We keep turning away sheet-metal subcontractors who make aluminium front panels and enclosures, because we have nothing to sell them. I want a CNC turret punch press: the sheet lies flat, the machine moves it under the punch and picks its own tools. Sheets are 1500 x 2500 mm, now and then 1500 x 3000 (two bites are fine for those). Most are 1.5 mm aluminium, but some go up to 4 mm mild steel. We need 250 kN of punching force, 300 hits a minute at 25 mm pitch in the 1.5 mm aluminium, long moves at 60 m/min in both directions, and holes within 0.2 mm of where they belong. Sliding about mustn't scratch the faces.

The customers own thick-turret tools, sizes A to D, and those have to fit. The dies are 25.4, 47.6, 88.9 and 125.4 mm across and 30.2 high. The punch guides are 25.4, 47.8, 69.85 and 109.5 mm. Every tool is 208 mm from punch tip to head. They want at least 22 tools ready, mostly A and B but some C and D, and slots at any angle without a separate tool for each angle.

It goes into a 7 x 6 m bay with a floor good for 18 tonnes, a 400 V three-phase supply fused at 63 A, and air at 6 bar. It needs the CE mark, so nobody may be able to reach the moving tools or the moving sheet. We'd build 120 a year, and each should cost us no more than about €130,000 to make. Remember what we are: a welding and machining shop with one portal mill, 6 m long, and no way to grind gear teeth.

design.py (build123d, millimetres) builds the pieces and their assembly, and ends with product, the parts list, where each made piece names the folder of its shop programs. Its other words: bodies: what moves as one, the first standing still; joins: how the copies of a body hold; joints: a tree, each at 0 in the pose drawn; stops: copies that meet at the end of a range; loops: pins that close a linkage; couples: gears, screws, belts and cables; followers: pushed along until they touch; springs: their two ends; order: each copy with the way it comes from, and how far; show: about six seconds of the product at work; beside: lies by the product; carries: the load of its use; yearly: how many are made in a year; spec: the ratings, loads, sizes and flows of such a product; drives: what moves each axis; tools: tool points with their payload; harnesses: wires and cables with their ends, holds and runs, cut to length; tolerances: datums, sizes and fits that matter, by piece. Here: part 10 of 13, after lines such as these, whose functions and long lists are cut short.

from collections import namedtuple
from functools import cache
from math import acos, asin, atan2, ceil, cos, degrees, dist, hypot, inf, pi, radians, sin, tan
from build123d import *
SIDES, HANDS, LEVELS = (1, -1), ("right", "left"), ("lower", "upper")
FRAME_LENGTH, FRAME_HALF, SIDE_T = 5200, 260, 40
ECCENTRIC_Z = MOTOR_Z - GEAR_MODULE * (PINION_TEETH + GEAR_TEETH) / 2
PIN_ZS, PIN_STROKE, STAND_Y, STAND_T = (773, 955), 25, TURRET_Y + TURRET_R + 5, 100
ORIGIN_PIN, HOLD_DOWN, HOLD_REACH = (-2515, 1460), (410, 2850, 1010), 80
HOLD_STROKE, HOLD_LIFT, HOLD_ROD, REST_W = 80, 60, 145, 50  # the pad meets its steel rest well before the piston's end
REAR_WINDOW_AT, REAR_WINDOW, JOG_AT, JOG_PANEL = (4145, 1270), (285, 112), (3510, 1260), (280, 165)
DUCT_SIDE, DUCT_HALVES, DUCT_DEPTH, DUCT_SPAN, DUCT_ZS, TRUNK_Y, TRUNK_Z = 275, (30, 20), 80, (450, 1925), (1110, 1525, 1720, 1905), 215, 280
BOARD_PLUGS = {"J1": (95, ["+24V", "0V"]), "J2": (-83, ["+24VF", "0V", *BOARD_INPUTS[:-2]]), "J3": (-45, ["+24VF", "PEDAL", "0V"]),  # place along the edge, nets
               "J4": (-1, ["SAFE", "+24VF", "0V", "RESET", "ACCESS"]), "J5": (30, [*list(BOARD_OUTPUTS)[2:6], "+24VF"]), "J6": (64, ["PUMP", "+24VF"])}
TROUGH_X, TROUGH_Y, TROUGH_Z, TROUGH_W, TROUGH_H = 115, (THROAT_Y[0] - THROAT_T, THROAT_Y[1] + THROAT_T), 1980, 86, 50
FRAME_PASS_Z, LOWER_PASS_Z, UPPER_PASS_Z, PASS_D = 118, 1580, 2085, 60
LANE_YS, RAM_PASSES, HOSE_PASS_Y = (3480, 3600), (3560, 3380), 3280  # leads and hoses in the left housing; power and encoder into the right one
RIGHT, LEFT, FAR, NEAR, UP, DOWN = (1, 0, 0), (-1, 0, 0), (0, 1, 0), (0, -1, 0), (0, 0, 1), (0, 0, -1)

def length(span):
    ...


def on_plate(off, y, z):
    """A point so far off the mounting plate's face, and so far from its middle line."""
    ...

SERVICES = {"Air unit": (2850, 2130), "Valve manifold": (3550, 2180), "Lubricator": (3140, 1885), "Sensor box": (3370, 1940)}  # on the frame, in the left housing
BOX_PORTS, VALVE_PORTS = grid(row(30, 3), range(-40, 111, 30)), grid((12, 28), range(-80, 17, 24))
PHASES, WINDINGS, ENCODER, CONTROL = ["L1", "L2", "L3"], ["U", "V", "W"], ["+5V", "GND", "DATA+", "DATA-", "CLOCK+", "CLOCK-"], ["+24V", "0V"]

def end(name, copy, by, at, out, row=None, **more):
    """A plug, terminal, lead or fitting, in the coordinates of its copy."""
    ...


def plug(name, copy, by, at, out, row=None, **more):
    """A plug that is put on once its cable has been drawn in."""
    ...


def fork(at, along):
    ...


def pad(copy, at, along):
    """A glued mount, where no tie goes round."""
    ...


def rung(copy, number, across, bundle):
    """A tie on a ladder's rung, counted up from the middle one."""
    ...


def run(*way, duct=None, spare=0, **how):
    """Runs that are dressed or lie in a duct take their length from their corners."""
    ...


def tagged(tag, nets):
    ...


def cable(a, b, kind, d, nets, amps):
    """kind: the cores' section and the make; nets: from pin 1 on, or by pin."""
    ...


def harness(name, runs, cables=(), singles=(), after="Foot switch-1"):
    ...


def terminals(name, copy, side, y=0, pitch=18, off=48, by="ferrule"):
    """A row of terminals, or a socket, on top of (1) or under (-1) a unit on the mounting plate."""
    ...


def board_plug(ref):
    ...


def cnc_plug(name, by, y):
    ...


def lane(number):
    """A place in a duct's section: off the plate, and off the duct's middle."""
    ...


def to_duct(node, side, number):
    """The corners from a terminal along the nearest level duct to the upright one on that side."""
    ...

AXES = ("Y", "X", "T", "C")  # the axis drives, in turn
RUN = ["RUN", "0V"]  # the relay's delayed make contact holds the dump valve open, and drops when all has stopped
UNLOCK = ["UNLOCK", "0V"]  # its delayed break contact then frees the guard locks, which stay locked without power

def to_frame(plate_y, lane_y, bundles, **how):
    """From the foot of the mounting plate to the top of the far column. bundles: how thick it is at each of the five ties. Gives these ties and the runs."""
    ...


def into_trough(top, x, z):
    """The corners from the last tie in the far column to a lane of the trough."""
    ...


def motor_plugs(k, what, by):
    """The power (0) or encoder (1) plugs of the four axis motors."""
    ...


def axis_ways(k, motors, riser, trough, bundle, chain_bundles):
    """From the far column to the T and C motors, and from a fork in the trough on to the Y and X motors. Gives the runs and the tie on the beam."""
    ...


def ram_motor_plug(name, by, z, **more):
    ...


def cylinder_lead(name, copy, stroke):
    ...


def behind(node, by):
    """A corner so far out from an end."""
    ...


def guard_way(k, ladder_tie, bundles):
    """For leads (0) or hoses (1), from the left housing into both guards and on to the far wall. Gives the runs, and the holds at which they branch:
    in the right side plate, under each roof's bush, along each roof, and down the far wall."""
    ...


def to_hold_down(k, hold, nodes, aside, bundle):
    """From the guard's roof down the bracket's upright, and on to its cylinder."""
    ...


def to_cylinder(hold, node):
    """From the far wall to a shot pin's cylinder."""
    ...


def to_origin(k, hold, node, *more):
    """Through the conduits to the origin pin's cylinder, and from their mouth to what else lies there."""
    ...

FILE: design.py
def signal_harness():
    encoders = [*motor_plugs(1, "encoder", "M23 12"), ram_motor_plug("ram encoder", "M23 12", 50)]
    drives = [terminals(f"{axis} feedback", f"Axis drive-{k + 1}", -1, 25, off=65 - 8 * k, by="D-sub 9") for k, axis in enumerate(AXES)] + [terminals("ram feedback", "Ram drive-1", 1, -110, off=70, by="D-sub 9")]
    cnc = [cnc_plug(name, "D-sub 9", y) for name, y in (("shaft input", -70), ("right jog input", -32), ("left jog input", 6))]
    relay, board = terminals("K3", "Safety relay-1", -1, 0, 5, 45), [board_plug(ref) for ref in ("J2", "J5", "J6")]
    shaft, jogs = plug("shaft encoder", "Encoder case-1", "M12 8", (0, 29, 38), FAR), [plug(f"{hand} jog panel", f"Jog panel-{k + 1}", "M12 12", (-15, 0, 0), LEFT) for k, hand in enumerate(HANDS)]
    box, loop = plug("sensor box", "Sensor box-1", "M23 19", (30, 0, -108), RIGHT), plug("safety loop", "Sensor box-1", "M12 8", (30, 0, -72), RIGHT)
    valves, pump = plug("valves", "Valve manifold-1", "M12 5", (35, 82, 0), RIGHT), plug("oil pump", "Lubricator-1", "M12 4", (95, -45, 70), RIGHT)
    pins = [cylinder_lead(f"{level} pin switches", f"Pin cylinder-{k + 1}", PIN_STROKE) for k, level in enumerate(LEVELS)]
    holds = [cylinder_lead(f"{hand} hold-down switch", f"Hold-down cylinder-{k + 1}", HOLD_STROKE) for k, hand in enumerate(HANDS)]
    origin, warp = plug("origin switch", "Origin cylinder-1", "M12 4", (42, 0, -PIN_STROKE - 45), DOWN), end("warp sensor", "Warp sensor-1", "lead", (0, 20, 21), UP)
    air, oil = plug("air switch", "Air unit-1", "M12 4", (75, -65, 0), RIGHT), plug("oil switches", "Lubricator-1", "M12 5", (95, -15, 70), RIGHT)
    doors = [end(f"{hand} door switch", f"Door switch-{k + 1}", "lead", (-15, 32 * s, 15), (0, s, 0)) for k, (hand, s) in enumerate(zip(HANDS, SIDES))]
    flap, loading = end("housing switch", "Housing switch-1", "lead", (-30, 0, 10), LEFT), plug("loading stop", "Stop box-1", "M12 4", (10, 36, -45), FAR)
    buttons = [end(f"{hand} stop button", f"Stop button-{number}", "ferrule", (0, 0, -40), DOWN, FAR, pitch=5) for hand, number in zip(HANDS, (3, 2))]
    seen, shut = end("clamp sensor", "Clamp sensor-1", "lead", (0, -8, 25), UP), plug("clamp pressure switch", "Valve manifold-1", "M12 4", (35, -82, 0), RIGHT)
    dump = plug("dump valve", "Air unit-1", "M12 4", (62, -60, 45), RIGHT)
    sensors = [(node, {1: "+24VF", 3: "0V", **dict(zip((4, 2), nets))}) for node, nets in (
        (pins[0], ["LOWER_IN", "LOWER_OUT"]), (pins[1], ["UPPER_IN", "UPPER_OUT"]), (holds[0], ["RIGHT_UP"]), (holds[1], ["LEFT_UP"]), (warp, ["WARP"]), (origin, ["ORIGIN_DOWN"]),
        (seen, ["CLAMP_SEEN"]), (oil, ["OIL_LEVEL", "OIL_PRESSURE"]), (air, ["AIR"]), (shut, ["CLAMPS_SHUT"]))]
    guards = [(node, [f"GUARD {channel}{k + n}" for channel in "AB" for n in (0, 1)] + UNLOCK * (node in doors))
              for k, node in enumerate([*doors, flap, *buttons, loading])]  # two channels, in series through the box
    served = [*guards, *sensors[:-1], (dump, dict(zip((4, 3), RUN))), sensors[-1]]  # the last four lie in the left housing
    spots = BOX_PORTS[:len(served) - 4] + BOX_PORTS[-4:]
    ports = [plug(f"port {k + 1}", "Sensor box-1", "M12 8" if node in doors else "M12 4", (30, *spot), RIGHT) for k, (spot, (node, _)) in enumerate(zip(spots, served))]
    gathered, ((foot, _, _, riser, top), runs) = fork(on_plate(50, -DUCT_SIDE, 680), DOWN), to_frame(-TRUNK_Y, -40, (28, 28, 28, 28, 26), cover="ties")
    x, z = TROUGH_X + 24, TROUGH_Z + 19
    left, right, entry = fork((x, LANE_YS[0] + 250, z), NEAR), fork((x, RAM_PASSES[1] + 160, z - 7), NEAR), fork((10 - FRAME_HALF, LANE_YS[0], UPPER_PASS_Z), LEFT)
    wall = [rung("Short ladder-1", number, length(LANE_YS) / 2 - 6, bundle) for number, bundle in ((2, 19), (-1, 26), (-2, 26))]
    loom = [fork((-415, SERVICES["Sensor box"][0] - 60, z), DOWN) for z in (1950, 1900, 1858)]
    guard_runs, across, drops, roofs, down = guard_way(0, wall[2], (11, 12.5))
    runs += [
        *(run(node, *to_duct(node, -1, number), on_plate(lane(number)[0], lane(number)[1] - DUCT_SIDE, 820), gathered, duct="Wiring duct-1")
          for node, number in zip([*drives, *cnc, relay, *board], (13, 12, 10, 9, 14, 9, 10, 12, 7, 12, 13, 14))),
        run(gathered, on_plate(50, -DUCT_SIDE, 430), (*foot["at"][:2], TRUNK_Z + 45), foot, duct="Wiring duct-1"),
        run(top, *into_trough(top, x, z), left, right, duct="Cable trough-1"), *axis_ways(1, encoders[:4], riser, right, 7.5, (9, 7.5, 7.5, 7.5))[0],
        run(right, (x, RAM_PASSES[1], UPPER_PASS_Z), (encoders[4]["at"][0], RAM_PASSES[1], UPPER_PASS_Z), encoders[4]),
        run(left, (x, LANE_YS[0], UPPER_PASS_Z), entry, (*wall[0]["at"][:2], UPPER_PASS_Z), *wall, cover="ties"),
        *(run(entry, (behind(node, 90)[0], LANE_YS[0], UPPER_PASS_Z), behind(node, 90), node) for node in (valves, pump)),
        *(run(wall[0], (*wall[0]["at"][:2], 1950), (-430, LANE_YS[0], node["at"][2]), behind(node, 140), node) for node in (box, loop)),
        *(run(port, (loom[0]["at"][0], *port["at"][1:]), loom[2 - k % 6 // 2], spare=4) for k, port in enumerate(ports[:-4])),
        run(*loom, (*loom[2]["at"][:2], 1785), (*wall[1]["at"][:2], 1785), wall[1], cover="ties"),
        *(run(port, (-470, *port["at"][1:]), (-470, *node["at"][1:]), node) for port, (node, _) in zip(ports[-4:], served[-4:])),
        run(wall[1], (-330, LANE_YS[0], ECCENTRIC_Z - 20), behind(shaft, 150), shaft), *guard_runs,
        run(across, (360, LANE_YS[0], LOWER_PASS_Z), behind(flap, 100), flap),
        *(run(drop, (*drop["at"][:2], node["at"][2]), behind(node, 130), node) for drop, node in zip(drops, buttons)),
        *(run(drop, (*drop["at"][:2], JOG_AT[1]), node) for drop, node in zip(drops, jogs)),
        *(run(roof[0], (roof[0]["at"][0], 3300, 1450), behind(node, 40), node) for roof, node in zip(roofs, doors)),
        *(one for k in (0, 1) for one in to_hold_down(k, roofs[k][1], [holds[k]], -20, 5.2)),
        run(roofs[0][1], (470, 2790, 1440), (322, 2801, 1300), pad("Hold-down bracket-1", (322, HOLD_DOWN[1] - 49, 1180), DOWN), behind(warp, 60), warp),
        run(roofs[1][1], (-470, 2790, 1440), (-320, 2801, 1300), pad("Hold-down bracket-2", (-320, HOLD_DOWN[1] - 49, 1180), DOWN), seen),
        to_cylinder(down[1], pins[0]), to_cylinder(down[0], pins[1]), *to_origin(0, down[1], origin, loading)]
    cables = [*(cable(a, b, "0.5 screened chain", 7.5, tagged(axis, ENCODER), 0.2) for axis, a, b in zip((*AXES, "RAM"), drives, encoders)),
              cable(cnc[0], shaft, "0.25 screened", 6.1, tagged("SHAFT", ["+24V", *ENCODER[1:]]), 0.1),
              *(cable(a, b, "0.25", 6.6, tagged(f"JOG{k + 1}", ["COMMON", *"12345678"]), 0.02) for k, (a, b) in enumerate(zip(cnc[1:], jogs))),
              cable(relay, loop, "0.5", 6.7, [f"GUARD {channel}{n}" for channel in "AB" for n in (0, len(guards))] + RUN + UNLOCK[:1], 0.5),
              *(cable(a, b, kind, d, BOARD_PLUGS[a["ref"]][1], amps) for a, (b, kind, d, amps) in zip(board, ((box, "0.34", 8.8, 0.2), (valves, "0.5", 6.2, 0.4), (pump, "0.75", 5.6, 1.3)))),
              *(cable(port, node, "0.34", 6 if node in doors else 5.2, nets, 0.2 if node in (*doors, dump) else 0.05) for port, (node, nets) in zip(ports, served))]
    return harness("Encoders, switches and valves", runs, cables)
